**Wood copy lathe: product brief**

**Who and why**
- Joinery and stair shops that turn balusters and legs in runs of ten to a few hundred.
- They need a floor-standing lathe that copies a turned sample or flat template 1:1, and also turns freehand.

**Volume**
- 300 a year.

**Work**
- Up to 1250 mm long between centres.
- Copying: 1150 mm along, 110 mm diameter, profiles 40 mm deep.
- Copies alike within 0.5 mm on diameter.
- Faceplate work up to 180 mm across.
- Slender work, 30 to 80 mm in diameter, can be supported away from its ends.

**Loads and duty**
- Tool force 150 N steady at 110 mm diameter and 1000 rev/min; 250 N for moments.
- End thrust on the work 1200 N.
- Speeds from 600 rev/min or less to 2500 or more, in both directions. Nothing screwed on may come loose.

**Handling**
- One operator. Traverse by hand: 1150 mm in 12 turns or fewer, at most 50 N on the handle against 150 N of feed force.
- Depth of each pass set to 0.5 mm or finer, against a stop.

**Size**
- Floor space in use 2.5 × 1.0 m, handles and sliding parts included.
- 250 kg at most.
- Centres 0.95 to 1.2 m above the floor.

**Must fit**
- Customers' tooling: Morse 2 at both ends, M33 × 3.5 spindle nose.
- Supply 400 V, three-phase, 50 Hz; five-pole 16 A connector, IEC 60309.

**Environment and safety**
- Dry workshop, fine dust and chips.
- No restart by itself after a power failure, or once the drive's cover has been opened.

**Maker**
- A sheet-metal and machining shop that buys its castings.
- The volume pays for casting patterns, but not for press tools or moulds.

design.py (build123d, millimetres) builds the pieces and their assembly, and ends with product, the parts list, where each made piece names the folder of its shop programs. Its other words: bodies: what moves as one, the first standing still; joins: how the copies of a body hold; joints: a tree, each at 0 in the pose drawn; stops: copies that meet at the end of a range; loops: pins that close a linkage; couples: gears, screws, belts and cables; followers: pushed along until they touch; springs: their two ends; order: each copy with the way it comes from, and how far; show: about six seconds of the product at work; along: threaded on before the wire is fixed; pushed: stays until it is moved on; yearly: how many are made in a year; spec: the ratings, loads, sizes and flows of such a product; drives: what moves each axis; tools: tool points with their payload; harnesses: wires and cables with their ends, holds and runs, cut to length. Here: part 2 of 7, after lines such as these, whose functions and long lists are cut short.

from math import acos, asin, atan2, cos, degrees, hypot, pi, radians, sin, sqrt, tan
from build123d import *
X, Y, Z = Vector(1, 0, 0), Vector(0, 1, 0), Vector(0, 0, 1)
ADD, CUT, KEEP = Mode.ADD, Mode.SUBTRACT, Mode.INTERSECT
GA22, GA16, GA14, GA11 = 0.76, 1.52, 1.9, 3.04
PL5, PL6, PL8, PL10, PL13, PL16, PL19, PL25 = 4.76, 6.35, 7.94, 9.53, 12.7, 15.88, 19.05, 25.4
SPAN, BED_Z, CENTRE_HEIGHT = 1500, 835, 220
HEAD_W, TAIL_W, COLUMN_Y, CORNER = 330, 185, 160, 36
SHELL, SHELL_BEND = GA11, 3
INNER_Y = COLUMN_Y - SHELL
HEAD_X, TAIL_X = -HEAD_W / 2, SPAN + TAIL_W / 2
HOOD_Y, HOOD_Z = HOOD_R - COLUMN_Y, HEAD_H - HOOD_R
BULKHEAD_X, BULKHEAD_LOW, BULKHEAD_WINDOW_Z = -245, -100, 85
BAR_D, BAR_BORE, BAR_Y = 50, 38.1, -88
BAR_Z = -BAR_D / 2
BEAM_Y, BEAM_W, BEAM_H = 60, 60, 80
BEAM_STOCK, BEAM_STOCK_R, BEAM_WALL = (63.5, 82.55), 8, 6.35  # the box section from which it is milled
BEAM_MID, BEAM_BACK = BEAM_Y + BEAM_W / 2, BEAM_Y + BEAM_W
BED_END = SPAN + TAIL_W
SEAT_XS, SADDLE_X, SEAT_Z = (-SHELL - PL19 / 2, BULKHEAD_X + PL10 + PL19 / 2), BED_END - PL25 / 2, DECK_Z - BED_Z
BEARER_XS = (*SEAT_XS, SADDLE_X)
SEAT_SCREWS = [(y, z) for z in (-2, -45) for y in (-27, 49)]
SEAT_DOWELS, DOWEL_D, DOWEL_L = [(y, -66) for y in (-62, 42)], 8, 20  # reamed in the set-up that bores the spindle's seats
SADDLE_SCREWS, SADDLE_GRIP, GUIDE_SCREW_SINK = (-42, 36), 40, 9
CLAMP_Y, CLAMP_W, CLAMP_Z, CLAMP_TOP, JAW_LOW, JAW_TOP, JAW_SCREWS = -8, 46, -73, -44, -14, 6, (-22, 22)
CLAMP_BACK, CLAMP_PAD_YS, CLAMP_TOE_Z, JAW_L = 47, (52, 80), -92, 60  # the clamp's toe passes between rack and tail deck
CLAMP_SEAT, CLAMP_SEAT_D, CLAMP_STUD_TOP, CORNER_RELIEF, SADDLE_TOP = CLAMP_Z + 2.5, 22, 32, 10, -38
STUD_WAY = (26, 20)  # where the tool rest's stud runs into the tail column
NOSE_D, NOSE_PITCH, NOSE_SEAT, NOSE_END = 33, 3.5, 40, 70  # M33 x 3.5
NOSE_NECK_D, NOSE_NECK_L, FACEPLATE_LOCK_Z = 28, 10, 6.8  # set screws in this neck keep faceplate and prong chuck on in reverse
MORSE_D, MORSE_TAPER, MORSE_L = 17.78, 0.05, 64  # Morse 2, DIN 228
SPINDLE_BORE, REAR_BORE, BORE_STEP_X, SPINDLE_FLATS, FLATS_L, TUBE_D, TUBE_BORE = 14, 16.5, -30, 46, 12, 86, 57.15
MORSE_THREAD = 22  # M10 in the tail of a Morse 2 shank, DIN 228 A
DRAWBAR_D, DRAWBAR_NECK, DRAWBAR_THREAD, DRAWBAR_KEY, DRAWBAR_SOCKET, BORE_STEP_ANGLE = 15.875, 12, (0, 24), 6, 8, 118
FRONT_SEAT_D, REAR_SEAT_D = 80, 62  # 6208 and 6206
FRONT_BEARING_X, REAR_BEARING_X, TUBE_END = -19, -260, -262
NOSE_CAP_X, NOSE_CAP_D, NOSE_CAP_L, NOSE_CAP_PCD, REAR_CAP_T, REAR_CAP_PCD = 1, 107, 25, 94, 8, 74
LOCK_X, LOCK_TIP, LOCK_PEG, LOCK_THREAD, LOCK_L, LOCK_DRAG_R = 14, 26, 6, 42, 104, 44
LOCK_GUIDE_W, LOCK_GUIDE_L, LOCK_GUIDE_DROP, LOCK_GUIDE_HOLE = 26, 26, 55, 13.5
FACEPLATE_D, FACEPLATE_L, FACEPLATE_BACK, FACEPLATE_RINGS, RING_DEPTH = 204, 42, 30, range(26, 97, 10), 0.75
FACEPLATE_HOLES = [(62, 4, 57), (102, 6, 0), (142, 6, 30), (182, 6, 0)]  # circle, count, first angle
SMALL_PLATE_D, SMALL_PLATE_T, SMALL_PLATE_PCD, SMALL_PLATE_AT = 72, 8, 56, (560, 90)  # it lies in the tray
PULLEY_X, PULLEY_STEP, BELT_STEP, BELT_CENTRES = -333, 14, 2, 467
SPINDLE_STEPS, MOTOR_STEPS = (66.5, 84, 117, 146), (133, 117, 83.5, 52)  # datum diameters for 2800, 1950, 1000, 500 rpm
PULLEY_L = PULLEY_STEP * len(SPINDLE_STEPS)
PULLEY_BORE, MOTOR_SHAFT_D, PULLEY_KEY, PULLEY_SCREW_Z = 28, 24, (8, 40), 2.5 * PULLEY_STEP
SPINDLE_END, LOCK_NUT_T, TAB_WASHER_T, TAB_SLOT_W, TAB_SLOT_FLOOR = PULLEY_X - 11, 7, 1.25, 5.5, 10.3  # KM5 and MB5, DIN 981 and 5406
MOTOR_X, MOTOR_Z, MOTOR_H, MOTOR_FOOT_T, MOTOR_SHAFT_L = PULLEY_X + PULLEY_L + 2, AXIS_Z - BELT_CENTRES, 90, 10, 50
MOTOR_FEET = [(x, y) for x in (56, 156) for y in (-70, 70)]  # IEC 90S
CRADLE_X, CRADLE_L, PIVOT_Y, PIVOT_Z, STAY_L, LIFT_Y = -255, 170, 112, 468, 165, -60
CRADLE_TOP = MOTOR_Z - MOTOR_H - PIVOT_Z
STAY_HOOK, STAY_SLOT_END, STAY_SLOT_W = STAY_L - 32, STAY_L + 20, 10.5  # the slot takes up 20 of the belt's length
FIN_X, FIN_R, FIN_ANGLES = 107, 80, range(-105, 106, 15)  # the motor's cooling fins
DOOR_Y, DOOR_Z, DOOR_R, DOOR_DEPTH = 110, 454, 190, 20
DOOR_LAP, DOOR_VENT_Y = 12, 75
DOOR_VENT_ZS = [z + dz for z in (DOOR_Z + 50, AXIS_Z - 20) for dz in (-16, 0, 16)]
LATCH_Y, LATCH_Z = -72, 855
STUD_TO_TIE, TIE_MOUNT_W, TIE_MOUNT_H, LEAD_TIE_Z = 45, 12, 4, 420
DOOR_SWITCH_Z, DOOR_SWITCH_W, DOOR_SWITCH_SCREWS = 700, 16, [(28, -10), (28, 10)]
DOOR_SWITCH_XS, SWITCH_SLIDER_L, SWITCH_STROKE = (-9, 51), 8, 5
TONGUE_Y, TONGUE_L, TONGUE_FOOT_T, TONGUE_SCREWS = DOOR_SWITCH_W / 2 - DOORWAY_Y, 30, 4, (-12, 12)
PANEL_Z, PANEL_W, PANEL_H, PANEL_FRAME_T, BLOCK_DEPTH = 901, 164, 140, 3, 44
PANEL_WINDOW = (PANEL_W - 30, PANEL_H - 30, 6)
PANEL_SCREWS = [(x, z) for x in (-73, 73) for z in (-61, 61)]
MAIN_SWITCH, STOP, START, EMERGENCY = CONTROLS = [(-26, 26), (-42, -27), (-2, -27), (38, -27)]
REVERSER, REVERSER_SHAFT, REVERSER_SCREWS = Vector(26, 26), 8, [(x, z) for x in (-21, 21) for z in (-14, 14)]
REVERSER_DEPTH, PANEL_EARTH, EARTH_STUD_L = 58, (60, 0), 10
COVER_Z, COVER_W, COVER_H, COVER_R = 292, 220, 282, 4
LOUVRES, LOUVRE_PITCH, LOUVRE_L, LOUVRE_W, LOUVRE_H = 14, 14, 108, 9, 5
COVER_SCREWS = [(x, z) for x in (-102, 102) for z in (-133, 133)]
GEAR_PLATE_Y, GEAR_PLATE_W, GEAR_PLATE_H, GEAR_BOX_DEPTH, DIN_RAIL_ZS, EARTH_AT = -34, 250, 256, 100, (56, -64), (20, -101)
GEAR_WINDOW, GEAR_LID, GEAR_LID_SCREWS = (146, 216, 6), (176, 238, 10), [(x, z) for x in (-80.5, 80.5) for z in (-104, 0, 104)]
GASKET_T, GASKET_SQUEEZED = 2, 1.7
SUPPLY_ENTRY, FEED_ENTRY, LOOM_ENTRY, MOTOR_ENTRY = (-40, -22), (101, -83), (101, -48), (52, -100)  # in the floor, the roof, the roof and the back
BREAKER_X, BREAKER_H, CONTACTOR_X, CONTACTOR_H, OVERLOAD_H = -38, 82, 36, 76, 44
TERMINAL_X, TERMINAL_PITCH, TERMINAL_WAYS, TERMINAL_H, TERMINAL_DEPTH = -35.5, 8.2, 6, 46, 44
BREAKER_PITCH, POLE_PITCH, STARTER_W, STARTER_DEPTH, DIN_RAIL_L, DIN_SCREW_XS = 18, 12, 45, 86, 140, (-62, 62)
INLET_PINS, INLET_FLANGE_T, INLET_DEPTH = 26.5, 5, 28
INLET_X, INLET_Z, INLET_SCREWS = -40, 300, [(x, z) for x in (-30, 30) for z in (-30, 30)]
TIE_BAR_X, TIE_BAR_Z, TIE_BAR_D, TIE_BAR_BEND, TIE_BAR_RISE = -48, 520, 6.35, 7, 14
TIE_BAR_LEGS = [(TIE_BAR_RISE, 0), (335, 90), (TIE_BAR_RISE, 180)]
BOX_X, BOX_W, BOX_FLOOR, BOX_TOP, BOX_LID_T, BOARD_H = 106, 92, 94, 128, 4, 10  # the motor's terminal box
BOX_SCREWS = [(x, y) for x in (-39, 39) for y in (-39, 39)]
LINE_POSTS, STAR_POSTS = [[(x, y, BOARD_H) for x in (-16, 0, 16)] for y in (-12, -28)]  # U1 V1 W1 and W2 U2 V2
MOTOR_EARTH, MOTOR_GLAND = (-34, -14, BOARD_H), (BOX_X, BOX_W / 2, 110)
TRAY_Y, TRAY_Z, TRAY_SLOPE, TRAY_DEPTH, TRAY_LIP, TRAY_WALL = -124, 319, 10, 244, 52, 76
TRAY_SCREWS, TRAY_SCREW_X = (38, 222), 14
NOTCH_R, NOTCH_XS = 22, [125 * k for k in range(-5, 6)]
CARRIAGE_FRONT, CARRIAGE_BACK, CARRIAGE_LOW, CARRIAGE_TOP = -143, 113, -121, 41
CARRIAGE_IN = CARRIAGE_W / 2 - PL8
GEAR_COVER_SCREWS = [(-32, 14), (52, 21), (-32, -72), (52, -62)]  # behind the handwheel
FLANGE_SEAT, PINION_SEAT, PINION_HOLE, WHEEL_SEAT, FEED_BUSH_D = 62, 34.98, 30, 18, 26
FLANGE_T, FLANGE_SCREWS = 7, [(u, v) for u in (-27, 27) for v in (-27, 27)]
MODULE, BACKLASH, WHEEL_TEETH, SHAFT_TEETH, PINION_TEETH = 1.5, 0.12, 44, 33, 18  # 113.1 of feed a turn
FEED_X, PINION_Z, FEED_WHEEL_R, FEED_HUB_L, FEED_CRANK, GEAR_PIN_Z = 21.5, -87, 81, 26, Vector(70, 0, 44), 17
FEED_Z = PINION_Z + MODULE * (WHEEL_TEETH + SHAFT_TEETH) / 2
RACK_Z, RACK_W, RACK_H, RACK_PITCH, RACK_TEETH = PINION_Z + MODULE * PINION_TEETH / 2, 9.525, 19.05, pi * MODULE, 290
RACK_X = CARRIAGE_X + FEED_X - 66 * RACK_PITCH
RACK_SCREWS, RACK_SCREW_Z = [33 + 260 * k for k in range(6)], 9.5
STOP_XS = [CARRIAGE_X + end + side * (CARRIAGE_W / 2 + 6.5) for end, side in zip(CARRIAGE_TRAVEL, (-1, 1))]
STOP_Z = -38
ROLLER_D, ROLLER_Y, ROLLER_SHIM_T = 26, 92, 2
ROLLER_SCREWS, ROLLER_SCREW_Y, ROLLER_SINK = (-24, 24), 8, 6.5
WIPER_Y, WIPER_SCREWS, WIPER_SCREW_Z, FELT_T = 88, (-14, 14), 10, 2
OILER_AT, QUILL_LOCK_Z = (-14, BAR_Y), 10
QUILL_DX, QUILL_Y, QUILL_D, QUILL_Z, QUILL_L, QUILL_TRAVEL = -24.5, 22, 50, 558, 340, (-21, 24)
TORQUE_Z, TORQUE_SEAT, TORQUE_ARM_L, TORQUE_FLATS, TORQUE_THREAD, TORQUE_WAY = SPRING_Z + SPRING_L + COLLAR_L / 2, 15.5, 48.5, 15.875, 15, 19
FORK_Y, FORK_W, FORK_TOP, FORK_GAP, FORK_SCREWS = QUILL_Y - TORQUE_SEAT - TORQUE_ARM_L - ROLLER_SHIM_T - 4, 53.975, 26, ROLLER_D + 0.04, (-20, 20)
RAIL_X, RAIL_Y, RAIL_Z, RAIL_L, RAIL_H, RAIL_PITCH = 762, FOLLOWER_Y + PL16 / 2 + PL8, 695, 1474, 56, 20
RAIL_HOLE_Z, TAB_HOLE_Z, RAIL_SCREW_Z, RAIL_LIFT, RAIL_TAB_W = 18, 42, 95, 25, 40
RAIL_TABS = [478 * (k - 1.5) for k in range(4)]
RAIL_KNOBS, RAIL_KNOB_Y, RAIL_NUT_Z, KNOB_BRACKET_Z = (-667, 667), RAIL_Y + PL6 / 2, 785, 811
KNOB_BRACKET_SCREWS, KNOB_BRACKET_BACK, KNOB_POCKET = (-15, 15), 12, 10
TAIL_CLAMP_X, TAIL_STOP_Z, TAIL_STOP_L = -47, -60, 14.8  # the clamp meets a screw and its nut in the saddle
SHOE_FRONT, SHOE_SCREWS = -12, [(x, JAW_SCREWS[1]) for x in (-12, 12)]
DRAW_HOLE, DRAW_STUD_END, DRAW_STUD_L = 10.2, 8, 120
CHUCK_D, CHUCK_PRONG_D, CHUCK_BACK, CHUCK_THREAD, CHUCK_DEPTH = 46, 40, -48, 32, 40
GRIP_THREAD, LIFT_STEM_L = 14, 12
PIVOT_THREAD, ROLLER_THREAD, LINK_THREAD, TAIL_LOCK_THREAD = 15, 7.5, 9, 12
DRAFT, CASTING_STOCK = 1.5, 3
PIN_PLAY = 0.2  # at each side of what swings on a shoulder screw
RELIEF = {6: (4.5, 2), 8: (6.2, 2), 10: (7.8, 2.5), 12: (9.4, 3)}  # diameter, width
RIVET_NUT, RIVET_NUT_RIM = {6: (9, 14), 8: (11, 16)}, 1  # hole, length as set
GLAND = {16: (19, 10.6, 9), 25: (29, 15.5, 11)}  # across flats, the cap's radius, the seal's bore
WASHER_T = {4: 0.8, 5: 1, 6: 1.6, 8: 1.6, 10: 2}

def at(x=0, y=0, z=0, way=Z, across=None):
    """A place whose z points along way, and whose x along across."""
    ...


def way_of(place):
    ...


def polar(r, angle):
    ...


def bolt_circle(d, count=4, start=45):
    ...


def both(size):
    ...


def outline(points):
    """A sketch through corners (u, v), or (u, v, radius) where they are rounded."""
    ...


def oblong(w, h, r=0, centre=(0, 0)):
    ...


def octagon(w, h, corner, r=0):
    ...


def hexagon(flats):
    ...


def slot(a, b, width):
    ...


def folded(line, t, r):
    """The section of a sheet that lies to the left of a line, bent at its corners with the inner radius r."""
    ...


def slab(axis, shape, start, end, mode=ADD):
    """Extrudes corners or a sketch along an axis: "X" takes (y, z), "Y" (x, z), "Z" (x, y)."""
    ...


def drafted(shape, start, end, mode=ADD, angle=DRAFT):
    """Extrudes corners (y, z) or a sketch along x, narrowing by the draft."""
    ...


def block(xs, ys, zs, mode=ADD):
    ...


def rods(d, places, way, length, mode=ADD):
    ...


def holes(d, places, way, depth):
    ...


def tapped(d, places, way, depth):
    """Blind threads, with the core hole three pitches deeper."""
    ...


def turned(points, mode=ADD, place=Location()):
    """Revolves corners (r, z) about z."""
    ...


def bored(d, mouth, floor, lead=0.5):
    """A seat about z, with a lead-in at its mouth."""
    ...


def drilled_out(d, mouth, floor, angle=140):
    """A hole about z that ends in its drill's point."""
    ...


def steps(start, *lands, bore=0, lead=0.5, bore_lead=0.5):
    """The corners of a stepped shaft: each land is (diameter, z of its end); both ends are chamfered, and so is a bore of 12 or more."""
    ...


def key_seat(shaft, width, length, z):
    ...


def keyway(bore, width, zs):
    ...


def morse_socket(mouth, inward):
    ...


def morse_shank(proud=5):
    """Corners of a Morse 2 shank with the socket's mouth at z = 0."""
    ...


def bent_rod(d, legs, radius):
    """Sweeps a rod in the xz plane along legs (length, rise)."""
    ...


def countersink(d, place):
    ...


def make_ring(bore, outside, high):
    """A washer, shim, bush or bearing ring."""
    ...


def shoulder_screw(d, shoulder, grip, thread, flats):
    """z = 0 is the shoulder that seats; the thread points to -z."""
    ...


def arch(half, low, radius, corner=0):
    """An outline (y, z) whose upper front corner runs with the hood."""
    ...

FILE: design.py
def make_tail_deck():
    inset = SHELL + 0.3
    with BuildPart() as part:
        slab("Z", octagon(TAIL_W - 2 * SHELL, 2 * INNER_Y, CORNER - 2 * SHELL + inset * sqrt(2), 4), -PL10, 0)
        slab("Z", oblong(90, 200, 30, (-10, 0)), -PL10, 0, CUT)  # chips fall through
        slab("Z", slot((-TAIL_W / 2, CLAMP_Y), (0, CLAMP_Y), STUD_WAY[0]), -PL10, 0, CUT)
        holes(10, [(SADDLE_X - TAIL_X, y, 0) for y in SADDLE_SCREWS], -Z, PL10)
    return part.part


# ---------------------------------------------------------------- Bed and tray

def guide_bearer(t, top, *corner):
    """A plate across the bed, with a seat and a screw from below for each guide."""
    slab("X", [(-BEAM_BACK, SEAT_Z), (BEAM_BACK, SEAT_Z), (BEAM_BACK, -BEAM_H), (BEAM_Y, -BEAM_H), (BEAM_Y, top), (-BEAM_BACK, top, *corner)], *both(t / 2))
    holes(BAR_D, [(-t / 2, BAR_Y, BAR_Z)], X, t)
    holes(CORNER_RELIEF, [(-t / 2, BEAM_Y + 2, 2 - BEAM_H)], X, t)
    places = [(0, y, SEAT_Z) for y in (BAR_Y, BEAM_MID)]
    holes(9, places, Z, BAR_Z - SEAT_Z)
    holes(15, places, Z, GUIDE_SCREW_SINK)


def make_guide_seat():
    with BuildPart() as part:
        guide_bearer(PL19, 10, 10)
        holes(8, [(-PL19 / 2, y, z) for y, z in SEAT_SCREWS], X, PL19)
        holes(DOWEL_D, [(-PL19 / 2, y, z) for y, z in SEAT_DOWELS], X, PL19)
    return part.part


def make_saddle():
    with BuildPart() as part:
        guide_bearer(PL25, SADDLE_TOP)
        places = [(0, y, SADDLE_TOP) for y in SADDLE_SCREWS]
        holes(11, places, -Z, SADDLE_TOP - SEAT_Z)
        holes(18, places, -Z, SADDLE_TOP - SEAT_Z - SADDLE_GRIP)
        tapped(8, [(-PL25 / 2, CLAMP_Y, TAIL_STOP_Z)], X, 15)  # the tailstock's stop
    return part.part


def make_round_guide():
    with BuildPart() as part:
        turned(steps(BULKHEAD_X, (BAR_D - 0.02, BED_END), bore=BAR_BORE, lead=1, bore_lead=1), place=at(way=X))
        holes(8, [(x, 0, 0) for x in BEARER_XS], -Z, BAR_D)
    return part.part


def make_tube_plug():
    with BuildPart() as part:
        turned(steps(-12, (BAR_BORE + 0.08, 0), (46, 3)))
    return part.part


BEAM_NUTS = {8: [*[at(x, BEAM_W / 2, -BEAM_H, -Z) for x in BEARER_XS], *[at(x, 0, STOP_Z, -Y) for x in STOP_XS],
                 *[at(RAIL_X + x, BEAM_W, RAIL_Z + RAIL_SCREW_Z - BED_Z, Y) for x in RAIL_TABS]],
             6: [at(RAIL_X + x + dx, BEAM_W, KNOB_BRACKET_Z + PL19 / 2 - BED_Z, Y) for x in RAIL_KNOBS for dx in KNOB_BRACKET_SCREWS]}


def make_beam():
    """About its upper front edge."""
    with BuildSketch() as section, Locations((BEAM_W / 2, -BEAM_H / 2)):
        RectangleRounded(*BEAM_STOCK, BEAM_STOCK_R)
        RectangleRounded(*[size - 2 * BEAM_WALL for size in BEAM_STOCK], BEAM_STOCK_R - BEAM_WALL, mode=CUT)
        Rectangle(BEAM_W, BEAM_H, mode=KEEP)
    with BuildPart() as part:
        slab("X", section.sketch, BULKHEAD_X, BED_END - GA11)
        holes(5, [(RACK_X + x, 0, RACK_Z + RACK_SCREW_Z) for x in RACK_SCREWS], Y, 8)
        for d, places in BEAM_NUTS.items():
            r = RIVET_NUT[d][0] / 2
            for place in places:
                turned([(0, 0), (r + RIVET_NUT_RIM, 0), (r, -RIVET_NUT_RIM), (r, -BEAM_WALL), (0, -BEAM_WALL)], CUT, place)
    return part.part


def make_beam_cap():
    with BuildPart() as part:
        slab("X", oblong(BEAM_W - 1, BEAM_H - 1, 2), -GA11, 0)
    return part.part


def make_rack():
    """About its pitch line, with a gap at x = 0 and the teeth down."""
    flank, root, tip = tan(radians(20)), 1.25 * MODULE, -MODULE
    gap = lambda z: RACK_PITCH / 4 - z * flank
    teeth = [(k * RACK_PITCH + x, z) for k in range(RACK_TEETH) for x, z in ((gap(root), root), (gap(tip), tip), (RACK_PITCH - gap(tip), tip), (RACK_PITCH - gap(root), root))]
    length = RACK_TEETH * RACK_PITCH
    with BuildPart() as part:
        slab("Y", [(0, root), *teeth, (length, root), (length, tip + RACK_H), (0, tip + RACK_H)], -RACK_W, 0)
        holes(5.5, [(x, 0, RACK_SCREW_Z) for x in RACK_SCREWS], -Y, RACK_W)
        for x in RACK_SCREWS:
            countersink(5, at(x, -RACK_W, RACK_SCREW_Z, -Y))
    return part.part


def make_bar_jaw():
    """The saddle piece under the tailstock and the steady, about the round guide's top line."""
    with BuildPart() as part:
        block(both(CLAMP_W / 2), both(JAW_L / 2), (JAW_LOW, JAW_TOP))
        holes(BAR_D, [(-CLAMP_W / 2, 0, BAR_Z)], X, CLAMP_W)
        holes(6, [(0, y, JAW_TOP) for y in JAW_SCREWS], -Z, JAW_TOP - JAW_LOW)
    return part.part


def make_middle_shoe():
    """Carries the tailstock behind its clamp when the rear jaw has run past the guide's end."""
    with BuildPart() as part:
        block(both(CLAMP_W / 2), (SHOE_FRONT, JAW_L / 2), (JAW_LOW, JAW_TOP))
        holes(BAR_D, [(-CLAMP_W / 2, 0, BAR_Z)], X, CLAMP_W)
        holes(6, [(x, y, JAW_TOP) for x, y in SHOE_SCREWS], -Z, JAW_TOP - JAW_LOW)
    return part.part


def bed_clamp_casting():
    """The bar that is drawn up under both guides, with stock on its seat and on its pad."""
    pad, toe, front, rear = CASTING_STOCK - BEAM_H, CLAMP_PAD_YS[1], BAR_Y - JAW_L / 2, BAR_Y + JAW_L / 2
    with BuildSketch() as side:
        add(outline([(front, CLAMP_Z, 3), (10, CLAMP_Z, 6), (30, CLAMP_TOE_Z, 6), (toe, CLAMP_TOE_Z, 3), (toe, pad, 1.5), (CLAMP_BACK, pad, 4),
                     (CLAMP_BACK, CLAMP_TOP, 20), (rear, CLAMP_TOP, 4), (rear, -32, 2), (front, -32, 2)]))
        with Locations((BAR_Y, BAR_Z)):
            Circle(BAR_D / 2 - CASTING_STOCK, mode=CUT)
    with BuildPart() as part:
        drafted(side.sketch, 0, CLAMP_W / 2)
        mirror(about=Plane.YZ)
    return part.part


def clamp_bar(hole):
    add(bed_clamp_casting())
    holes(BAR_D, [(-CLAMP_W / 2, BAR_Y, BAR_Z)], X, CLAMP_W)
    block(both(CLAMP_W), CLAMP_PAD_YS, (-BEAM_H, 0), CUT)
    holes(hole, [(0, CLAMP_Y, CLAMP_Z)], Z, CLAMP_TOP - CLAMP_Z)
    holes(CLAMP_SEAT_D, [(0, CLAMP_Y, CLAMP_SEAT)], -Z, CASTING_STOCK)


def make_bed_clamp():
    """Tapped M10 for the stud of the tailstock or the steady."""
    with BuildPart() as part:
        clamp_bar(10)
    return part.part


def make_rest_clamp():
    """The draw stud passes through it, and the wing nut under it sets where the eccentric grips."""
    with BuildPart() as part:
        clamp_bar(DRAW_HOLE)
    return part.part


def on_tray(x, along, above=0):
    """A place on the tray's sloping floor, measured from its front edge."""
    return Pos(x, TRAY_Y, TRAY_Z) * Rot(-TRAY_SLOPE, 0, 0) * Pos(0, along, above)


def make_tray():
    """About the middle of its front edge, with its floor in xy."""
    with BuildPart() as part:
        slab("X", folded([(TRAY_DEPTH, TRAY_WALL), (TRAY_DEPTH, 0), (0, 0), polar(TRAY_LIP, TRAY_SLOPE - 90)], GA14, 2), *both(SPAN / 2 - 2))
        holes(2 * NOTCH_R, [(x, TRAY_DEPTH, TRAY_WALL) for x in NOTCH_XS], Y, GA14)
        holes(7, [(x, y, 0) for x in both(SPAN / 2 - TRAY_SCREW_X) for y in TRAY_SCREWS], -Z, GA14)
    return part.part


def make_notch_trim():
    with BuildPart() as part:
        turned([(NOTCH_R - 3, -1.5, 1), (NOTCH_R + 2, -1.5), (NOTCH_R + 2, 0), (NOTCH_R, 0), (NOTCH_R, GA14), (NOTCH_R + 2, GA14), (NOTCH_R + 2, GA14 + 1.5),
                (NOTCH_R - 3, GA14 + 1.5, 1)], place=at(way=Y))
        block(both(30), both(10), (0, 30), CUT)
    return part.part


def make_tray_ledge():
    with BuildPart() as part:
        block(both(TRAY_SCREW_X), (TRAY_SCREWS[0] - 15, TRAY_SCREWS[1] + 15), (-PL6, 0))
        holes(6, [(0, y, 0) for y in TRAY_SCREWS], -Z, PL6)
    return part.part


# ---------------------------------------------------------------- Spindle and drive (round pieces lie along z)

def bearing_tube_blank(stock=1):
    """The tube as it is welded in, with stock in both seats."""
    with BuildPart() as part:
        turned(steps(TUBE_END, (TUBE_D, -26), (NOSE_CAP_D, NOSE_CAP_X), bore=TUBE_BORE))
        bored(REAR_SEAT_D - 2 * stock, TUBE_END, REAR_BEARING_X + 16.3 - stock, 0.5 + stock)
        bored(72, NOSE_CAP_X, FRONT_BEARING_X - 10)
        bored(FRONT_SEAT_D - 2 * stock, NOSE_CAP_X, FRONT_BEARING_X + stock, 0.5 + stock)
    return part.part


def make_bearing_tube():
    with BuildPart() as part:
        add(bearing_tube_blank(stock=0))
        tapped(6, [(u, v, NOSE_CAP_X) for u, v in bolt_circle(NOSE_CAP_PCD)], -Z, 14)
        tapped(5, [(u, v, TUBE_END) for u, v in bolt_circle(REAR_CAP_PCD)], Z, 11)
    return part.part


def make_spindle():
    with BuildPart() as part:
        turned(steps(SPINDLE_END, (25, PULLEY_X + 1), (22.8, PULLEY_X + 4), (PULLEY_BORE - 0.02, REAR_BEARING_X - 2), (30.01, REAR_BEARING_X + 16),
                     (38, FRONT_BEARING_X - 6), (39.4, FRONT_BEARING_X - 1.85), (37.5, FRONT_BEARING_X), (40.01, FRONT_BEARING_X + 18), (50, NOSE_SEAT),
                     (NOSE_NECK_D, NOSE_SEAT + NOSE_NECK_L), (NOSE_D, NOSE_END), lead=1.5))
        holes(SPINDLE_BORE, [(0, 0, NOSE_END)], -Z, NOSE_END - BORE_STEP_X)
        drilled_out(REAR_BORE, SPINDLE_END, BORE_STEP_X, BORE_STEP_ANGLE)
        morse_socket(NOSE_END, -1)
        key_seat(PULLEY_BORE, *PULLEY_KEY, PULLEY_X + PULLEY_L / 2)
        slab("X", slot((0, SPINDLE_END), (0, PULLEY_X), TAB_SLOT_W), TAB_SLOT_FLOOR, 25, CUT)
        for way in (X, Y, -X, -Y):  # for the lock pin
            holes(8.2, [tuple(way * 17 + Z * LOCK_X)], way, 10)
        for side in (-1, 1):  # spanner flats
            block((side * SPINDLE_FLATS / 2, side * 30), both(20), (NOSE_SEAT - FLATS_L, NOSE_SEAT), CUT)
    return part.part


def make_nose_cap():
    with BuildPart() as part:
        turned(steps(-2, (FRONT_SEAT_D - 0.1, 0), (NOSE_CAP_D, NOSE_CAP_L), bore=51, lead=0.8))
        holes(70, [(0, 0, -2)], Z, 2)
        holes(6.6, [(u, v, NOSE_CAP_L) for u, v in bolt_circle(NOSE_CAP_PCD)], -Z, NOSE_CAP_L)
        holes(12, [(0, 0, LOCK_X - NOSE_CAP_X)], -Y, NOSE_CAP_D)
        tapped(4, [(0, -LOCK_DRAG_R, NOSE_CAP_L)], -Z, 5.5)  # a drag screw keeps the lock pin from shaking loose
    return part.part


def make_rear_cap():
    with BuildPart() as part:
        turned(steps(-REAR_CAP_T, (TUBE_D, 0), (REAR_SEAT_D - 0.1, 1.5), bore=40))
        holes(54, [(0, 0, 0)], Z, 2)
        holes(5.5, [(u, v, 0) for u, v in bolt_circle(REAR_CAP_PCD)], -Z, REAR_CAP_T)
    return part.part


def make_pulley_spacer():
    with BuildPart() as part:
        turned(steps(0, (39, REAR_BEARING_X - PULLEY_X - PULLEY_L), bore=30.1))
    return part.part


def make_lock_nut():
    with BuildPart() as part:
        turned(steps(0, (38, LOCK_NUT_T), bore=25, lead=1))
        with PolarLocations(19, 4):
            Box(4, 5, 20, mode=CUT)
    return part.part


def make_tab_washer():
    """Its inner tongue lies in the spindle's slot, and one of its 13 tabs is bent into the nut."""
    with BuildPart() as part:
        add(make_ring(25.1, 32, TAB_WASHER_T))
        with PolarLocations(17, 13):
            Box(4, 4.8, TAB_WASHER_T, align=(Align.CENTER, Align.CENTER, Align.MIN))
        block((TAB_SLOT_FLOOR + 0.2, 14), both(2.5), (0, TAB_WASHER_T))
        block((19 - TAB_WASHER_T, 19), both(2.4), (-3, 0))
    return part.part


def make_lock_pin():
    neck, wide = RELIEF[8]
    with BuildPart() as part:
        turned(steps(0, (8, LOCK_PEG), (12, LOCK_THREAD), (12.7, LOCK_L), (neck, LOCK_L + wide), (8, LOCK_L + GRIP_THREAD), lead=1))
    return part.part


def make_lock_guide():
    """The block under the nose cap through which the lock pin passes."""
    with BuildPart() as part:
        slab("Z", [(0, -LOCK_GUIDE_W / 2), (LOCK_GUIDE_L, -LOCK_GUIDE_W / 2, 3), (LOCK_GUIDE_L, LOCK_GUIDE_W / 2, 3), (0, LOCK_GUIDE_W / 2)], 0, PL13)
        holes(LOCK_GUIDE_HOLE, [(LOCK_X, 0, 0)], Z, PL13)
    return part.part


def belt_section(d, depth):
    """Corners (r, z) of the Z section, 8.5 wide on the datum diameter d."""
    half = lambda rise: 4.25 + rise * tan(radians(18))
    return [(d / 2 + 2, -half(2)), (d / 2 + 2, half(2)), (d / 2 - depth, half(-depth)), (d / 2 - depth, -half(-depth))]


def step_pulley(diameters, bore):
    turned(steps(0, *[(d + 4, PULLEY_STEP * (k + 1)) for k, d in enumerate(diameters)], bore=bore))
    for k, d in enumerate(diameters):
        turned(belt_section(d, 7), CUT, Pos(0, 0, PULLEY_STEP * (k + 0.5)))
    keyway(bore, 8, (0, PULLEY_L))


def make_spindle_pulley():
    with BuildPart() as part:
        step_pulley(SPINDLE_STEPS, PULLEY_BORE)
    return part.part


def make_motor_pulley():
    with BuildPart() as part:
        step_pulley(MOTOR_STEPS, MOTOR_SHAFT_D)
        holes(6, [(0, 0, PULLEY_SCREW_Z)], X, 50)  # M6, onto the key
    return part.part


def make_belt():
    """About the spindle's axis; the motor lies toward -y."""
    upper, lower = SPINDLE_STEPS[BELT_STEP], MOTOR_STEPS[BELT_STEP]
    lean = degrees(asin((upper - lower) / 2 / BELT_CENTRES))
    section = lambda d, y, angle: Pos(0, y) * Rot(0, 0, angle) * (Plane.XZ * outline(belt_section(d, 4)))
    with BuildPart() as part:
        revolve(section(upper, 0, -lean), Axis.Z, 180 + 2 * lean)
        revolve(section(lower, -BELT_CENTRES, 180 + lean), Axis((0, -BELT_CENTRES, 0), Z), 180 - 2 * lean)
        for angle in (-lean, 180 + lean):
            loft([section(upper, 0, angle).face(), section(lower, -BELT_CENTRES, angle).face()], ruled=True)
    return part.part


def faceplate_casting():
    """Parted at the back of the rim, with stock on face, rim and hub."""
    r, front, slope = FACEPLATE_D / 2 + CASTING_STOCK, FACEPLATE_L + CASTING_STOCK, tan(radians(DRAFT))
    with BuildPart() as part:
        turned([(0, -CASTING_STOCK), (37 - FACEPLATE_BACK * slope, -CASTING_STOCK), (37, FACEPLATE_BACK - 4, 5), (r - 15, FACEPLATE_BACK), (r, FACEPLATE_BACK),
                (r - (front - FACEPLATE_BACK) * slope, front), (0, front)])
    return part.part


def make_faceplate():
    with BuildPart() as part:
        add(faceplate_casting())
        turned(steps(0, (FACEPLATE_D, FACEPLATE_L), bore=NOSE_D, lead=1), KEEP)
        for ring in FACEPLATE_RINGS:  # for centring the work
            turned([(ring - RING_DEPTH, FACEPLATE_L), (ring, FACEPLATE_L - RING_DEPTH), (ring + RING_DEPTH, FACEPLATE_L)], CUT)
        for circle, count, start in FACEPLATE_HOLES:
            holes(5, [(u, v, FACEPLATE_L) for u, v in bolt_circle(circle, count, start)], -Z, FACEPLATE_L)
        holes(6, [(0, -FACEPLATE_D / 2, FACEPLATE_LOCK_Z)], Y, FACEPLATE_D)  # M6
    return part.part


def make_small_faceplate():
    """For small work; its hub takes the same set screws as the prong chuck."""
    with BuildPart() as part:
        turned(steps(0, (CHUCK_D, FACEPLATE_L - SMALL_PLATE_T), (SMALL_PLATE_D, FACEPLATE_L), bore=NOSE_D, lead=1))
        holes(5, [(u, v, FACEPLATE_L) for u, v in bolt_circle(SMALL_PLATE_PCD)], -Z, SMALL_PLATE_T)
        holes(6, [(0, -CHUCK_D / 2, FACEPLATE_LOCK_Z)], Y, CHUCK_D)  # M6, over the nose's neck
    return part.part


def make_centre_pin():
    """Its plain point stands out of the faceplate and centres the work."""
    with BuildPart() as part:
        turned([*morse_shank(4), (14, 4), (14, 11), (13.5, 11.5), (3, 11.5), (3, 13), (0.3, 17), (0, 17)])
        tapped(10, [(0, 0, -MORSE_L)], Z, MORSE_THREAD)  # for the drawbar
    return part.part


def make_drawbar():
    """Seats on the step of the spindle's bore and draws the centre pin home. Slackened and struck, it drives either centre out."""
    r, neck, (start, end) = DRAWBAR_D / 2, DRAWBAR_NECK / 2, DRAWBAR_THREAD
    seat = lambda radius: (radius, BORE_STEP_X + (REAR_BORE / 2 - radius) / tan(radians(BORE_STEP_ANGLE / 2)))
    relief, wide = RELIEF[10]
    with BuildPart() as part:
        turned([(0, SPINDLE_END), (r - 1, SPINDLE_END), (r, SPINDLE_END + 1), seat(r), seat(neck),
                *steps(BORE_STEP_X, (DRAWBAR_NECK, start - wide), (relief, start), (10, end), lead=1)[2:-1]])
        slab("Z", hexagon(DRAWBAR_KEY + 0.1), SPINDLE_END, SPINDLE_END + DRAWBAR_SOCKET, CUT)
        drilled_out(DRAWBAR_KEY, SPINDLE_END, SPINDLE_END + DRAWBAR_SOCKET + 3)
    return part.part


def make_motor_case():
    """IEC 90S on feet, about its shaft's shoulder; the body lies along +x."""
    with BuildPart() as part:
        turned([(12.1, 0), (35, 0), (76, 14, 6), (76, 185), (87.5, 185), (87.5, 255, 18), (0, 255), (0, 60), (12.1, 60)], place=at(way=X))
        with Locations(*[Rot(angle, 0, 0) * Pos(FIN_X, 0, FIN_R) for angle in FIN_ANGLES]):
            Box(156, 3, 13)
        for side in (-1, 1):
            slab("X", [(side * y, z - MOTOR_H) for y, z in ((35, 30), (35, 0), (86, 0), (86, MOTOR_FOOT_T), (52, MOTOR_FOOT_T), (48, 40))], 41, 171)
        holes(10, [(x, y, -MOTOR_H) for x, y in MOTOR_FEET], Z, MOTOR_FOOT_T)
        slab("Z", oblong(BOX_W, BOX_W, 8, (BOX_X, 0)), 60, BOX_FLOOR)
        with Locations((BOX_X, 0, BOX_FLOOR)):
            add(terminal_box())
        holes(16, [MOTOR_GLAND], -Y, 10)
    return part.part


def terminal_box():
    """The walls over the box's floor, with the boss of the earth screw."""
    high = BOX_TOP - BOX_FLOOR
    with BuildPart() as part:
        slab("Z", oblong(BOX_W, BOX_W, 8), 0, high)
        slab("Z", octagon(BOX_W - 12, BOX_W - 12, 12, 4), 0, high, CUT)
        rods(18, [MOTOR_EARTH], -Z, BOARD_H)
        holes(4, [MOTOR_EARTH, *[(x, y, high) for x, y in BOX_SCREWS]], -Z, 8)
    return part.part


def make_terminal_lid():
    with BuildPart() as part:
        slab("Z", oblong(BOX_W, BOX_W, 8), 0, BOX_LID_T)
        holes(4.5, [(x, y, 0) for x, y in BOX_SCREWS], Z, BOX_LID_T)
    return part.part


def make_terminal_board():
    with BuildPart() as part:
        slab("Z", oblong(48, 30, 3, (0, -20)), 0, BOARD_H)
        holes(4, LINE_POSTS + STAR_POSTS, -Z, 8)
    return part.part


def make_star_link():
    with BuildPart() as part:
        slab("Z", slot(STAR_POSTS[0][:2], STAR_POSTS[2][:2], 9), BOARD_H, BOARD_H + WASHER_T[4])
        holes(4.3, STAR_POSTS, Z, 1)
    return part.part


def make_motor_shaft():
    with BuildPart() as part:
        turned(steps(-MOTOR_SHAFT_L, (MOTOR_SHAFT_D, 59.5), lead=1))
        key_seat(MOTOR_SHAFT_D, *PULLEY_KEY, -MOTOR_SHAFT_L / 2)
    return part.part


def make_cradle():
    """The motor's hinged plate, about the outer end of its pivot."""
    with BuildPart() as part:
        slab("Y", folded([(CRADLE_L, -16), (CRADLE_L, CRADLE_TOP), (0, CRADLE_TOP), (0, -16)], PL5, 5), -2 * PIVOT_Y - 16, 16)
        holes(12.1, [(0, 0, 0)], X, CRADLE_L)
        holes(10.2, [(0, -2 * PIVOT_Y, 0)], X, PL5)
        holes(8.4, [(0, LIFT_Y - PIVOT_Y, 0)], X, PL5)
        holes(9, [(MOTOR_X + x - CRADLE_X, y - PIVOT_Y, CRADLE_TOP) for x, y in MOTOR_FEET], -Z, PL5)
    return part.part


def make_motor_lug():
    with BuildPart() as part:
        slab("X", [(-14, -14, 10), (INNER_Y - PIVOT_Y, -14), (INNER_Y - PIVOT_Y, 14), (-14, 14, 10)], *both(PL13 / 2))
        holes(10, [(-PL13 / 2, 0, 0)], X, PL13)
    return part.part


def make_pivot_screw():
    return shoulder_screw(10, 12, PL5 + 2 * PIN_PLAY, PIVOT_THREAD, 17.462)


def make_stay():
    """The slotted plate; its cross slot hooks over the clamp screw and holds the motor up."""
    with BuildPart() as part:
        slab("X", [(-14, -14, 10), (14, -14, 10), (14, STAY_SLOT_END + 12, 8), (-26, STAY_SLOT_END + 12, 8), (-26, STAY_HOOK - 16, 8), (-14, STAY_HOOK - 36, 8)], -PL5, 0)
        holes(12.1, [(0, 0, 0)], -X, PL5)
        slab("X", slot((0, STAY_HOOK), (0, STAY_SLOT_END), STAY_SLOT_W), -PL5, 0, CUT)
        slab("X", slot((-11, STAY_HOOK), (0, STAY_HOOK), STAY_SLOT_W), -PL5, 0, CUT)
    return part.part


def make_stem(d, length, root, thread):
    """A handle's stem: a thread of size root below z = 0, and M8 for the grip."""
    (neck, wide), (grip_neck, grip_wide) = RELIEF[root], RELIEF[8]
    with BuildPart() as part:
        turned(steps(-thread, (root, -wide), (neck, 0), (d, length), (grip_neck, length + grip_wide), (8, length + GRIP_THREAD), lead=1))
    return part.part


# ---------------------------------------------------------------- Door, covers, electrics

def make_door():
    """x = 0 is its outer face."""
    bend = 2 * GA16
    shoulder = HOOD_Z + sqrt(DOOR_R ** 2 - (DOOR_Y - bend + HOOD_Y) ** 2)
    with BuildPart() as part:
        slab("X", arch(DOOR_Y - bend, DOOR_Z + bend, DOOR_R), 0, GA16)
        slab("Z", folded([(0, 10 - DOOR_Y), (0, -DOOR_Y), (DOOR_DEPTH - 1, -DOOR_Y)], GA16, GA16), DOOR_Z + bend, shoulder)
        slab("Z", folded([(DOOR_DEPTH - 1, DOOR_Y), (0, DOOR_Y), (0, DOOR_Y - 10)], GA16, GA16), DOOR_Z + bend, HOOD_Z + DOOR_R)
        slab("Y", folded([(0, DOOR_Z + 10), (0, DOOR_Z), (DOOR_DEPTH - 1, DOOR_Z)], GA16, GA16), *both(DOOR_Y - bend - 0.5))
        holes(19.2, [(0, LATCH_Y, LATCH_Z)], X, GA16)
        holes(4.5, [(0, TONGUE_Y, DOOR_SWITCH_Z + z) for z in TONGUE_SCREWS], X, GA16)
        for z in DOOR_VENT_ZS:
            slab("X", slot(*[(y, z) for y in both(DOOR_VENT_Y)], 4), 0, GA16, CUT)
    return part.part


def make_door_rim():
    half = DOOR_Y - 2 * GA16
    start = degrees(acos((-half - HOOD_Y) / DOOR_R))
    on_arc = lambda r, angle: Vector(HOOD_Y, HOOD_Z) + Vector(polar(r, angle))
    with BuildPart() as part:
        with BuildSketch(Plane.YZ.offset(GA16)):
            with BuildLine():
                for r in (DOOR_R, DOOR_R - GA16):
                    ThreePointArc(on_arc(r, start), on_arc(r, 120), on_arc(r, 90))
                    Line(on_arc(r, 90), (half, HOOD_Z + r))
                Line(on_arc(DOOR_R, start), on_arc(DOOR_R - GA16, start))
                Line((half, HOOD_Z + DOOR_R), (half, HOOD_Z + DOOR_R - GA16))
            make_face()
        extrude(amount=DOOR_DEPTH - 1 - GA16, dir=X)
    return part.part


def make_hinge_pin():
    with BuildPart() as part:
        turned([(0, -32), (6, -32, 4), (6, 0), (3.5, 0), (3.5, 20), (0, 20)])
        block((0, 8), both(2.5), (-27, -1))
    return part.part


def make_hinge_socket():
    with BuildPart() as part:
        turned([(3.55, 0), (6, 0), (6, 32, 4), (0, 32), (0, 21), (3.55, 21)])
        block(both(2.5), (-8, -5), (1, 27))
    return part.part


def make_latch_body():
    with BuildPart() as part:
        turned(steps(-14, (19, 0), (28, 4), bore=10.1))
    return part.part


def make_latch_knob():
    reach = DOOR_DEPTH + SHELL
    with BuildPart() as part:
        turned([(0, -reach), (6.5, -reach), (6.5, -14.1), (5, -14.1), (5, 4.1), (10, 4.1), (10, 11), (16, 15), (16, 29, 8), (0, 29)])
        block(both(4), both(4), (-reach - 3, -reach))
        holes(5, [(0, 0, -reach - 3)], Z, 10)
    return part.part


def make_latch_cam():
    with BuildPart() as part:
        slab("Z", oblong(33, 18, 7, (-7.5, 0)), -3, 0)
        block(both(4), both(4), (-3, 0), CUT)
    return part.part


def make_switch_tab():
    with BuildPart() as part:
        block((0, 38), (-GA11, 0), both(17))
        holes(4, [(x, 0, z) for x, z in DOOR_SWITCH_SCREWS], -Y, GA11)
    return part.part

def make_door_switch():
    """A safety switch that only its tongue can close."""
    (mouth, end), middle, tip = DOOR_SWITCH_XS, DOOR_SWITCH_W / 2, GA16 + TONGUE_L - DOOR_DEPTH - SHELL
    with BuildPart() as part:
        slab("Y", oblong(end - mouth, 30, 2, ((mouth + end) / 2, 0)), 0, DOOR_SWITCH_W)
        holes(4.3, [(x, 0, z) for x, z in DOOR_SWITCH_SCREWS], Y, DOOR_SWITCH_W)
        block((mouth, tip), (middle - 2.5, middle + 2.5), both(7), CUT)
        holes(7.1, [(tip - SWITCH_STROKE, middle, 0)], X, SWITCH_STROKE + SWITCH_SLIDER_L + 1)
    return part.part


def make_switch_plunger():
    with BuildPart() as part:
        turned([(0, 0), (3.5, 0), (3.5, SWITCH_SLIDER_L), (0, SWITCH_SLIDER_L)])
    return part.part


def make_switch_tongue():
    with BuildPart() as part:
        slab("X", oblong(12, 34, 3), 0, TONGUE_FOOT_T)
        slab("Y", oblong(TONGUE_L, 12, 2, (TONGUE_L / 2, 0)), *both(1))
        holes(4, [(0, 0, z) for z in TONGUE_SCREWS], X, TONGUE_FOOT_T)
    return part.part


def make_louvred_cover():
    """Lies in xy with its louvres toward +z and open toward -y."""
    long, wide, high = LOUVRE_L, LOUVRE_W, LOUVRE_H
    with BuildPart() as part:
        slab("Z", oblong(COVER_W, COVER_H, COVER_R), 0, GA16)
        holes(5.5, [(x, y, 0) for x, y in COVER_SCREWS], Z, GA16)
        for z, mode in ((GA16, ADD), (0, CUT)):
            with BuildPart(mode=Mode.PRIVATE) as louvre:
                slab("Y", [(-long / 2, z), (long / 2, z), (long / 2 - high, z + high), (high - long / 2, z + high)], *both(wide / 2))
                slab("X", [(-wide / 2, z), (wide / 2, z), (-wide / 2, z + high)], *both(long), KEEP)
            with GridLocations(0, LOUVRE_PITCH, 1, LOUVRES):
                add(louvre.part, mode=mode)
    return part.part


def make_panel_frame():
    with BuildPart() as part:
        slab("Z", oblong(PANEL_W, PANEL_H, 3), 0, PANEL_FRAME_T)
        slab("Z", oblong(*PANEL_WINDOW), 0, PANEL_FRAME_T, CUT)
        holes(4.5, [(x, y, 0) for x, y in PANEL_SCREWS], Z, PANEL_FRAME_T)
    return part.part


def make_panel():
    with BuildPart() as part:
        slab("Z", oblong(PANEL_W - 7, PANEL_H - 7, 2), 0, GA16)
        holes(4.5, [(x, y, 0) for x, y in PANEL_SCREWS], Z, GA16)
        holes(22.5, [(x, y, 0) for x, y in CONTROLS], Z, GA16)  # 22 mm devices, IEC 60947-5-1
        holes(REVERSER_SHAFT + 2, [REVERSER], Z, GA16)
        holes(3.4, [REVERSER + screw for screw in REVERSER_SCREWS], Z, GA16)
    return part.part


def make_bezel():
    with BuildPart() as part:
        turned([(0, -14), (11, -14), (11, 0), (14.5, 0), (14.5, 10, 1.5), (11.6, 10), (11.6, 2), (0, 2)])
    return part.part


def make_contact_block():
    with BuildPart() as part:
        slab("Z", oblong(30, 40, 2), -BLOCK_DEPTH, 0)
        holes(22, [(0, 0, 0)], -Z, 14)
    return part.part


def make_button():
    with BuildPart() as part:
        turned([(0, 6), (11.5, 6), (11.5, 14, 1.5), (0, 14)])
    return part.part


def make_mushroom():
    with BuildPart() as part:
        turned([(0, 6), (11.5, 6), (11.5, 18), (20, 20), (20, 29, 4), (0, 32)])
    return part.part


def make_main_switch_knob():
    with BuildPart() as part:
        turned([(0, 2), (11.5, 2), (11.5, 13, 1), (0, 13)])
        slab("X", [(-13, 11), (13, 11), (13, 25, 3), (-13, 25, 3)], *both(3.5))
    return part.part


def make_reverser():
    """A cam switch: mounting plate, detent chamber and three contact chambers."""
    with BuildPart() as part:
        slab("Z", oblong(50, 38, 3), -6, 0)
        slab("Z", octagon(36, 36, 7), -REVERSER_DEPTH, -6)
        for k in range(3):
            slab("Z", octagon(42, 42, 8), 13 * k - REVERSER_DEPTH, 13 * k + 11.5 - REVERSER_DEPTH)
        holes(3, [(x, y, 0) for x, y in REVERSER_SCREWS], -Z, 6)
        holes(REVERSER_SHAFT + 0.1, [(0, 0, 0)], -Z, 20)
    return part.part


def make_reverser_knob():
    with BuildPart() as part:
        turned([(0, -20 - GA16), (REVERSER_SHAFT / 2, -20 - GA16), (REVERSER_SHAFT / 2, 0.5), (11.5, 0.5), (10.5, 13, 3), (0, 13)])
        slab("Y", [(-4, 9), (4, 9), (4, 17), (11, 17, 3), (11, 35, 5), (-11, 35, 5), (-11, 17, 3), (-4, 17)], *both(1.2))  # the key
    return part.part


def make_tie_mount():
    with BuildPart() as part:
        slab("Z", oblong(TIE_MOUNT_W, TIE_MOUNT_W, 1), 0, 1.5)
        slab("Z", oblong(4, 7), 0, TIE_MOUNT_H)
        slab("Z", oblong(TIE_MOUNT_W, 3), 1.5, TIE_MOUNT_H - 1, CUT)  # takes a 2.5 cable tie
    return part.part


def make_weld_stud():
    with BuildPart() as part:
        turned(steps(0, (7.5, 1), (6, EARTH_STUD_L), lead=0.2))
        holes(4, [(0, 0, EARTH_STUD_L)], -Z, 8)
    return part.part


BOX_ENTRIES = {16: [at(*SUPPLY_ENTRY, -GEAR_PLATE_H / 2 - GA14, -Z), at(*FEED_ENTRY, GEAR_PLATE_H / 2 + GA14), at(MOTOR_ENTRY[0], GA14, MOTOR_ENTRY[1], Y)],
               25: [at(*LOOM_ENTRY, GEAR_PLATE_H / 2 + GA14)]}  # the glands' seats, by thread


def make_gear_plate():
    """Back, roof and floor of the switchgear's box; y = 0 is its face."""
    reach, high = -INNER_Y - GEAR_PLATE_Y, GEAR_PLATE_H / 2
    with BuildPart() as part:
        slab("X", folded([(reach, high), (0, high), (0, -high), (reach, -high)], GA14, 2), *both(GEAR_PLATE_W / 2))
        holes(4, [(x, 0, z) for x in DIN_SCREW_XS for z in DIN_RAIL_ZS], Y, GA14)
        holes(6.4, [(EARTH_AT[0], 0, EARTH_AT[1])], Y, GA14)
        for d, seats in BOX_ENTRIES.items():
            for seat in seats:
                holes(d + 0.3, [seat.position], -way_of(seat), GA14)
    return part.part


def make_gear_front():
    """Front and sides of the switchgear's box, seam-welded to its plate."""
    half, front = GEAR_PLATE_W / 2, -GEAR_BOX_DEPTH
    with BuildPart() as part:
        slab("Z", folded([(-half, 0), (-half, front), (half, front), (half, 0)], GA14, 2), *both(GEAR_PLATE_H / 2))
        slab("X", oblong(2 * GEAR_BOX_DEPTH, GEAR_PLATE_H, 2, (front, 0)), *both(half), KEEP)
        slab("Y", oblong(*GEAR_WINDOW), front, front + GA14, CUT)
        holes(4, [(x, front, z) for x, z in GEAR_LID_SCREWS], Y, GA14)
    return part.part


def make_gear_lid(t=GA16):
    with BuildPart() as part:
        slab("Z", oblong(*GEAR_LID), 0, t)
        holes(4.5, [(x, y, 0) for x, y in GEAR_LID_SCREWS], Z, t)
    return part.part


def make_gear_gasket():
    with BuildPart() as part:
        add(make_gear_lid(GASKET_T))
        slab("Z", oblong(*GEAR_WINDOW), 0, GASKET_T, CUT)
    return part.part


def make_din_rail():
    """Top-hat rail 35 x 7.5, EN 60715; z is out of the plate."""
    half = [(13.5, 0), (13.5, 6.5), (17.5, 6.5), (17.5, 7.5), (12.5, 7.5), (12.5, 1)]
    with BuildPart() as part:
        slab("X", half + [(-u, v) for u, v in reversed(half)], *both(DIN_RAIL_L / 2))
        holes(4.5, [(x, 0, 0) for x in DIN_SCREW_XS], Z, 1)
    return part.part


def rail_device(wide, high, deep):
    """Adds the stepped case of a device that snaps on the rail."""
    half = [(high / 2, 3), (high / 2, 0.7 * deep), (0.28 * high, 0.7 * deep), (0.28 * high, deep)]
    catch = [(16.9, 3), (16.9, 6.5), (17.5, 6.5), (17.5, 7.5)]
    slab("X", half + [(-u, v) for u, v in reversed(half)], *both(wide / 2))
    slab("X", catch + [(-u, v) for u, v in reversed(catch)], *both(wide / 2), CUT)


def terminal_wells(count, pitch, ys, z, d=6):
    """Sinks rows of slotted terminal screws into a face."""
    places = [(pitch * (k - (count - 1) / 2), y, z - 4) for k in range(count) for y in ys]
    holes(d, places, Z, 4)
    with Locations(*places):
        Box(0.8, 0.8 * d, 2, mode=CUT)


def make_breaker():
    wide, deep = 3 * BREAKER_PITCH, 74
    with BuildPart() as part:
        rail_device(wide, BREAKER_H, deep)
        terminal_wells(3, BREAKER_PITCH, both(0.39 * BREAKER_H), 0.7 * deep, 7)
        slab("X", [(-5, deep), (5, deep), (12, deep + 8, 1), (7, deep + 11, 1)], *both(wide / 2 - 3))  # the poles' common toggle
    return part.part


def make_contactor():
    with BuildPart() as part:
        rail_device(STARTER_W, CONTACTOR_H, STARTER_DEPTH)
        terminal_wells(3, POLE_PITCH, both(0.39 * CONTACTOR_H), 0.7 * STARTER_DEPTH)
        terminal_wells(2, 2 * POLE_PITCH, both(15), STARTER_DEPTH)
        slab("Z", oblong(14, 10, 1), STARTER_DEPTH, STARTER_DEPTH + 2)  # the armature's indicator
    return part.part


def make_overload_relay():
    with BuildPart() as part:
        rail_device(STARTER_W, OVERLOAD_H, STARTER_DEPTH)
        terminal_wells(3, POLE_PITCH, [-0.39 * OVERLOAD_H], 0.7 * STARTER_DEPTH)
        terminal_wells(2, POLE_PITCH, [-7.5], STARTER_DEPTH)
        for d, x, high in ((12, -12, 2), (7, 14, 5)):  # current dial and reset button
            rods(d, [(x, 4, STARTER_DEPTH)], Z, high)
    return part.part


def make_terminal_block():
    with BuildPart() as part:
        rail_device(TERMINAL_WAYS * TERMINAL_PITCH, TERMINAL_H, TERMINAL_DEPTH)
        terminal_wells(TERMINAL_WAYS, TERMINAL_PITCH, both(7), TERMINAL_DEPTH, 4.5)
    return part.part


def make_inlet():
    """Five-pole appliance inlet, 16 A, IEC 60309."""
    with BuildPart() as part:
        slab("Z", oblong(75, 75, 6), 0, INLET_FLANGE_T)
        turned([(0, -INLET_DEPTH), (25, -INLET_DEPTH), (25, 1), (31, 1), (31, 10), (28, 10), (28, 47), (25, 47), (25, 10), (0, 10)])
        for k, (u, v) in enumerate(bolt_circle(INLET_PINS, 5, 90)):
            rods(5 if k else 7, [(u, v, 10)], Z, 36)
        holes(4.5, [(x, y, 0) for x, y in INLET_SCREWS], Z, INLET_FLANGE_T)
    return part.part


def make_tie_bar():
    """The rod along which the loom climbs the column."""
    with BuildPart() as part:
        bent_rod(TIE_BAR_D, TIE_BAR_LEGS, TIE_BAR_BEND)
    return part.part


def make_gland(d):
    (flats, cap, bore), neck = GLAND[d], d / 2 - 0.4
    with BuildPart() as part:
        turned([(0, -8), (d / 2, -8), (d / 2, 0), (neck, 0), (neck, 5.5), (cap, 5.5), (cap, 20), (neck, 25), (0, 25)])
        slab("Z", hexagon(flats), 0, 3.5)
        holes(bore, [(0, 0, -8)], Z, 33)
    return part.part


# ---------------------------------------------------------------- Carriage

def make_carriage_side():
    rack_y = BEAM_Y - RACK_W - 2
    with BuildPart() as part:
        slab("X", [(CARRIAGE_FRONT, CARRIAGE_LOW), (CARRIAGE_BACK, CARRIAGE_LOW), (CARRIAGE_BACK, -BEAM_H - 2), (rack_y, -BEAM_H - 2, 1.5),
                   (rack_y, -53, 1.5), (BEAM_Y - 2, -53), (BEAM_Y - 2, 2, 1.5), (CARRIAGE_BACK, 2), (CARRIAGE_BACK, CARRIAGE_TOP), (CARRIAGE_FRONT, CARRIAGE_TOP)], 0, PL8)
        holes(FLANGE_SEAT, [(0, BAR_Y, BAR_Z)], X, PL8)
        holes(5, [(0, BAR_Y + u, BAR_Z + v) for u, v in FLANGE_SCREWS], X, PL8)
        holes(4, [(0, WIPER_Y + y, z) for y in WIPER_SCREWS for z in (WIPER_SCREW_Z, -BEAM_H - WIPER_SCREW_Z)], X, PL8)
    return part.part


def make_carriage_lock_side():
    with BuildPart() as part:
        add(make_carriage_side())
        holes(8, [(0, QUILL_Y, QUILL_LOCK_Z)], X, PL8)  # M8 for the quill's lock screw
    return part.part


def carriage_deck(front):
    block(both(CARRIAGE_IN), (front, CARRIAGE_BACK), (0, PL13))
    holes(QUILL_D, [(QUILL_DX, QUILL_Y, 0)], Z, PL13)
    holes(6.6, [(x, ROLLER_Y + ROLLER_SCREW_Y, 0) for x in ROLLER_SCREWS], Z, PL13)


def make_carriage_top():
    with BuildPart() as part:
        carriage_deck(CARRIAGE_FRONT)
        holes(11, [(x, ROLLER_Y + ROLLER_SCREW_Y, PL13) for x in ROLLER_SCREWS], -Z, ROLLER_SINK)
        holes(8, [(*OILER_AT, 0)], Z, PL13)
    return part.part


def make_carriage_floor():
    with BuildPart() as part:
        carriage_deck(CARRIAGE_FRONT + PL13)
        holes(11, [(x, ROLLER_Y + ROLLER_SCREW_Y, 0) for x in ROLLER_SCREWS], Z, ROLLER_SINK)
        places = [(QUILL_DX + x, FORK_Y, 0) for x in FORK_SCREWS]
        holes(6.6, places, Z, PL13)
        holes(11, places, Z, ROLLER_SINK)
    return part.part


def make_carriage_front():
    with BuildPart() as part:
        block(both(CARRIAGE_IN), (0, PL13), (CARRIAGE_LOW, CARRIAGE_TOP - PL13))
        holes(PINION_HOLE, [(FEED_X, 0, PINION_Z)], Y, PL13)
        holes(PINION_SEAT, [(FEED_X, 0, PINION_Z)], Y, 11)  # 6202
        holes(WHEEL_SEAT, [(FEED_X, 0, FEED_Z)], Y, PL13)
        holes(6, [(x, 0, z) for x, z in GEAR_COVER_SCREWS], Y, PL13)
        holes(TORQUE_WAY, [(QUILL_DX, 0, TORQUE_Z - BED_Z)], Y, PL13)  # the torque arm is fitted through it, before the gear cover
    return part.part
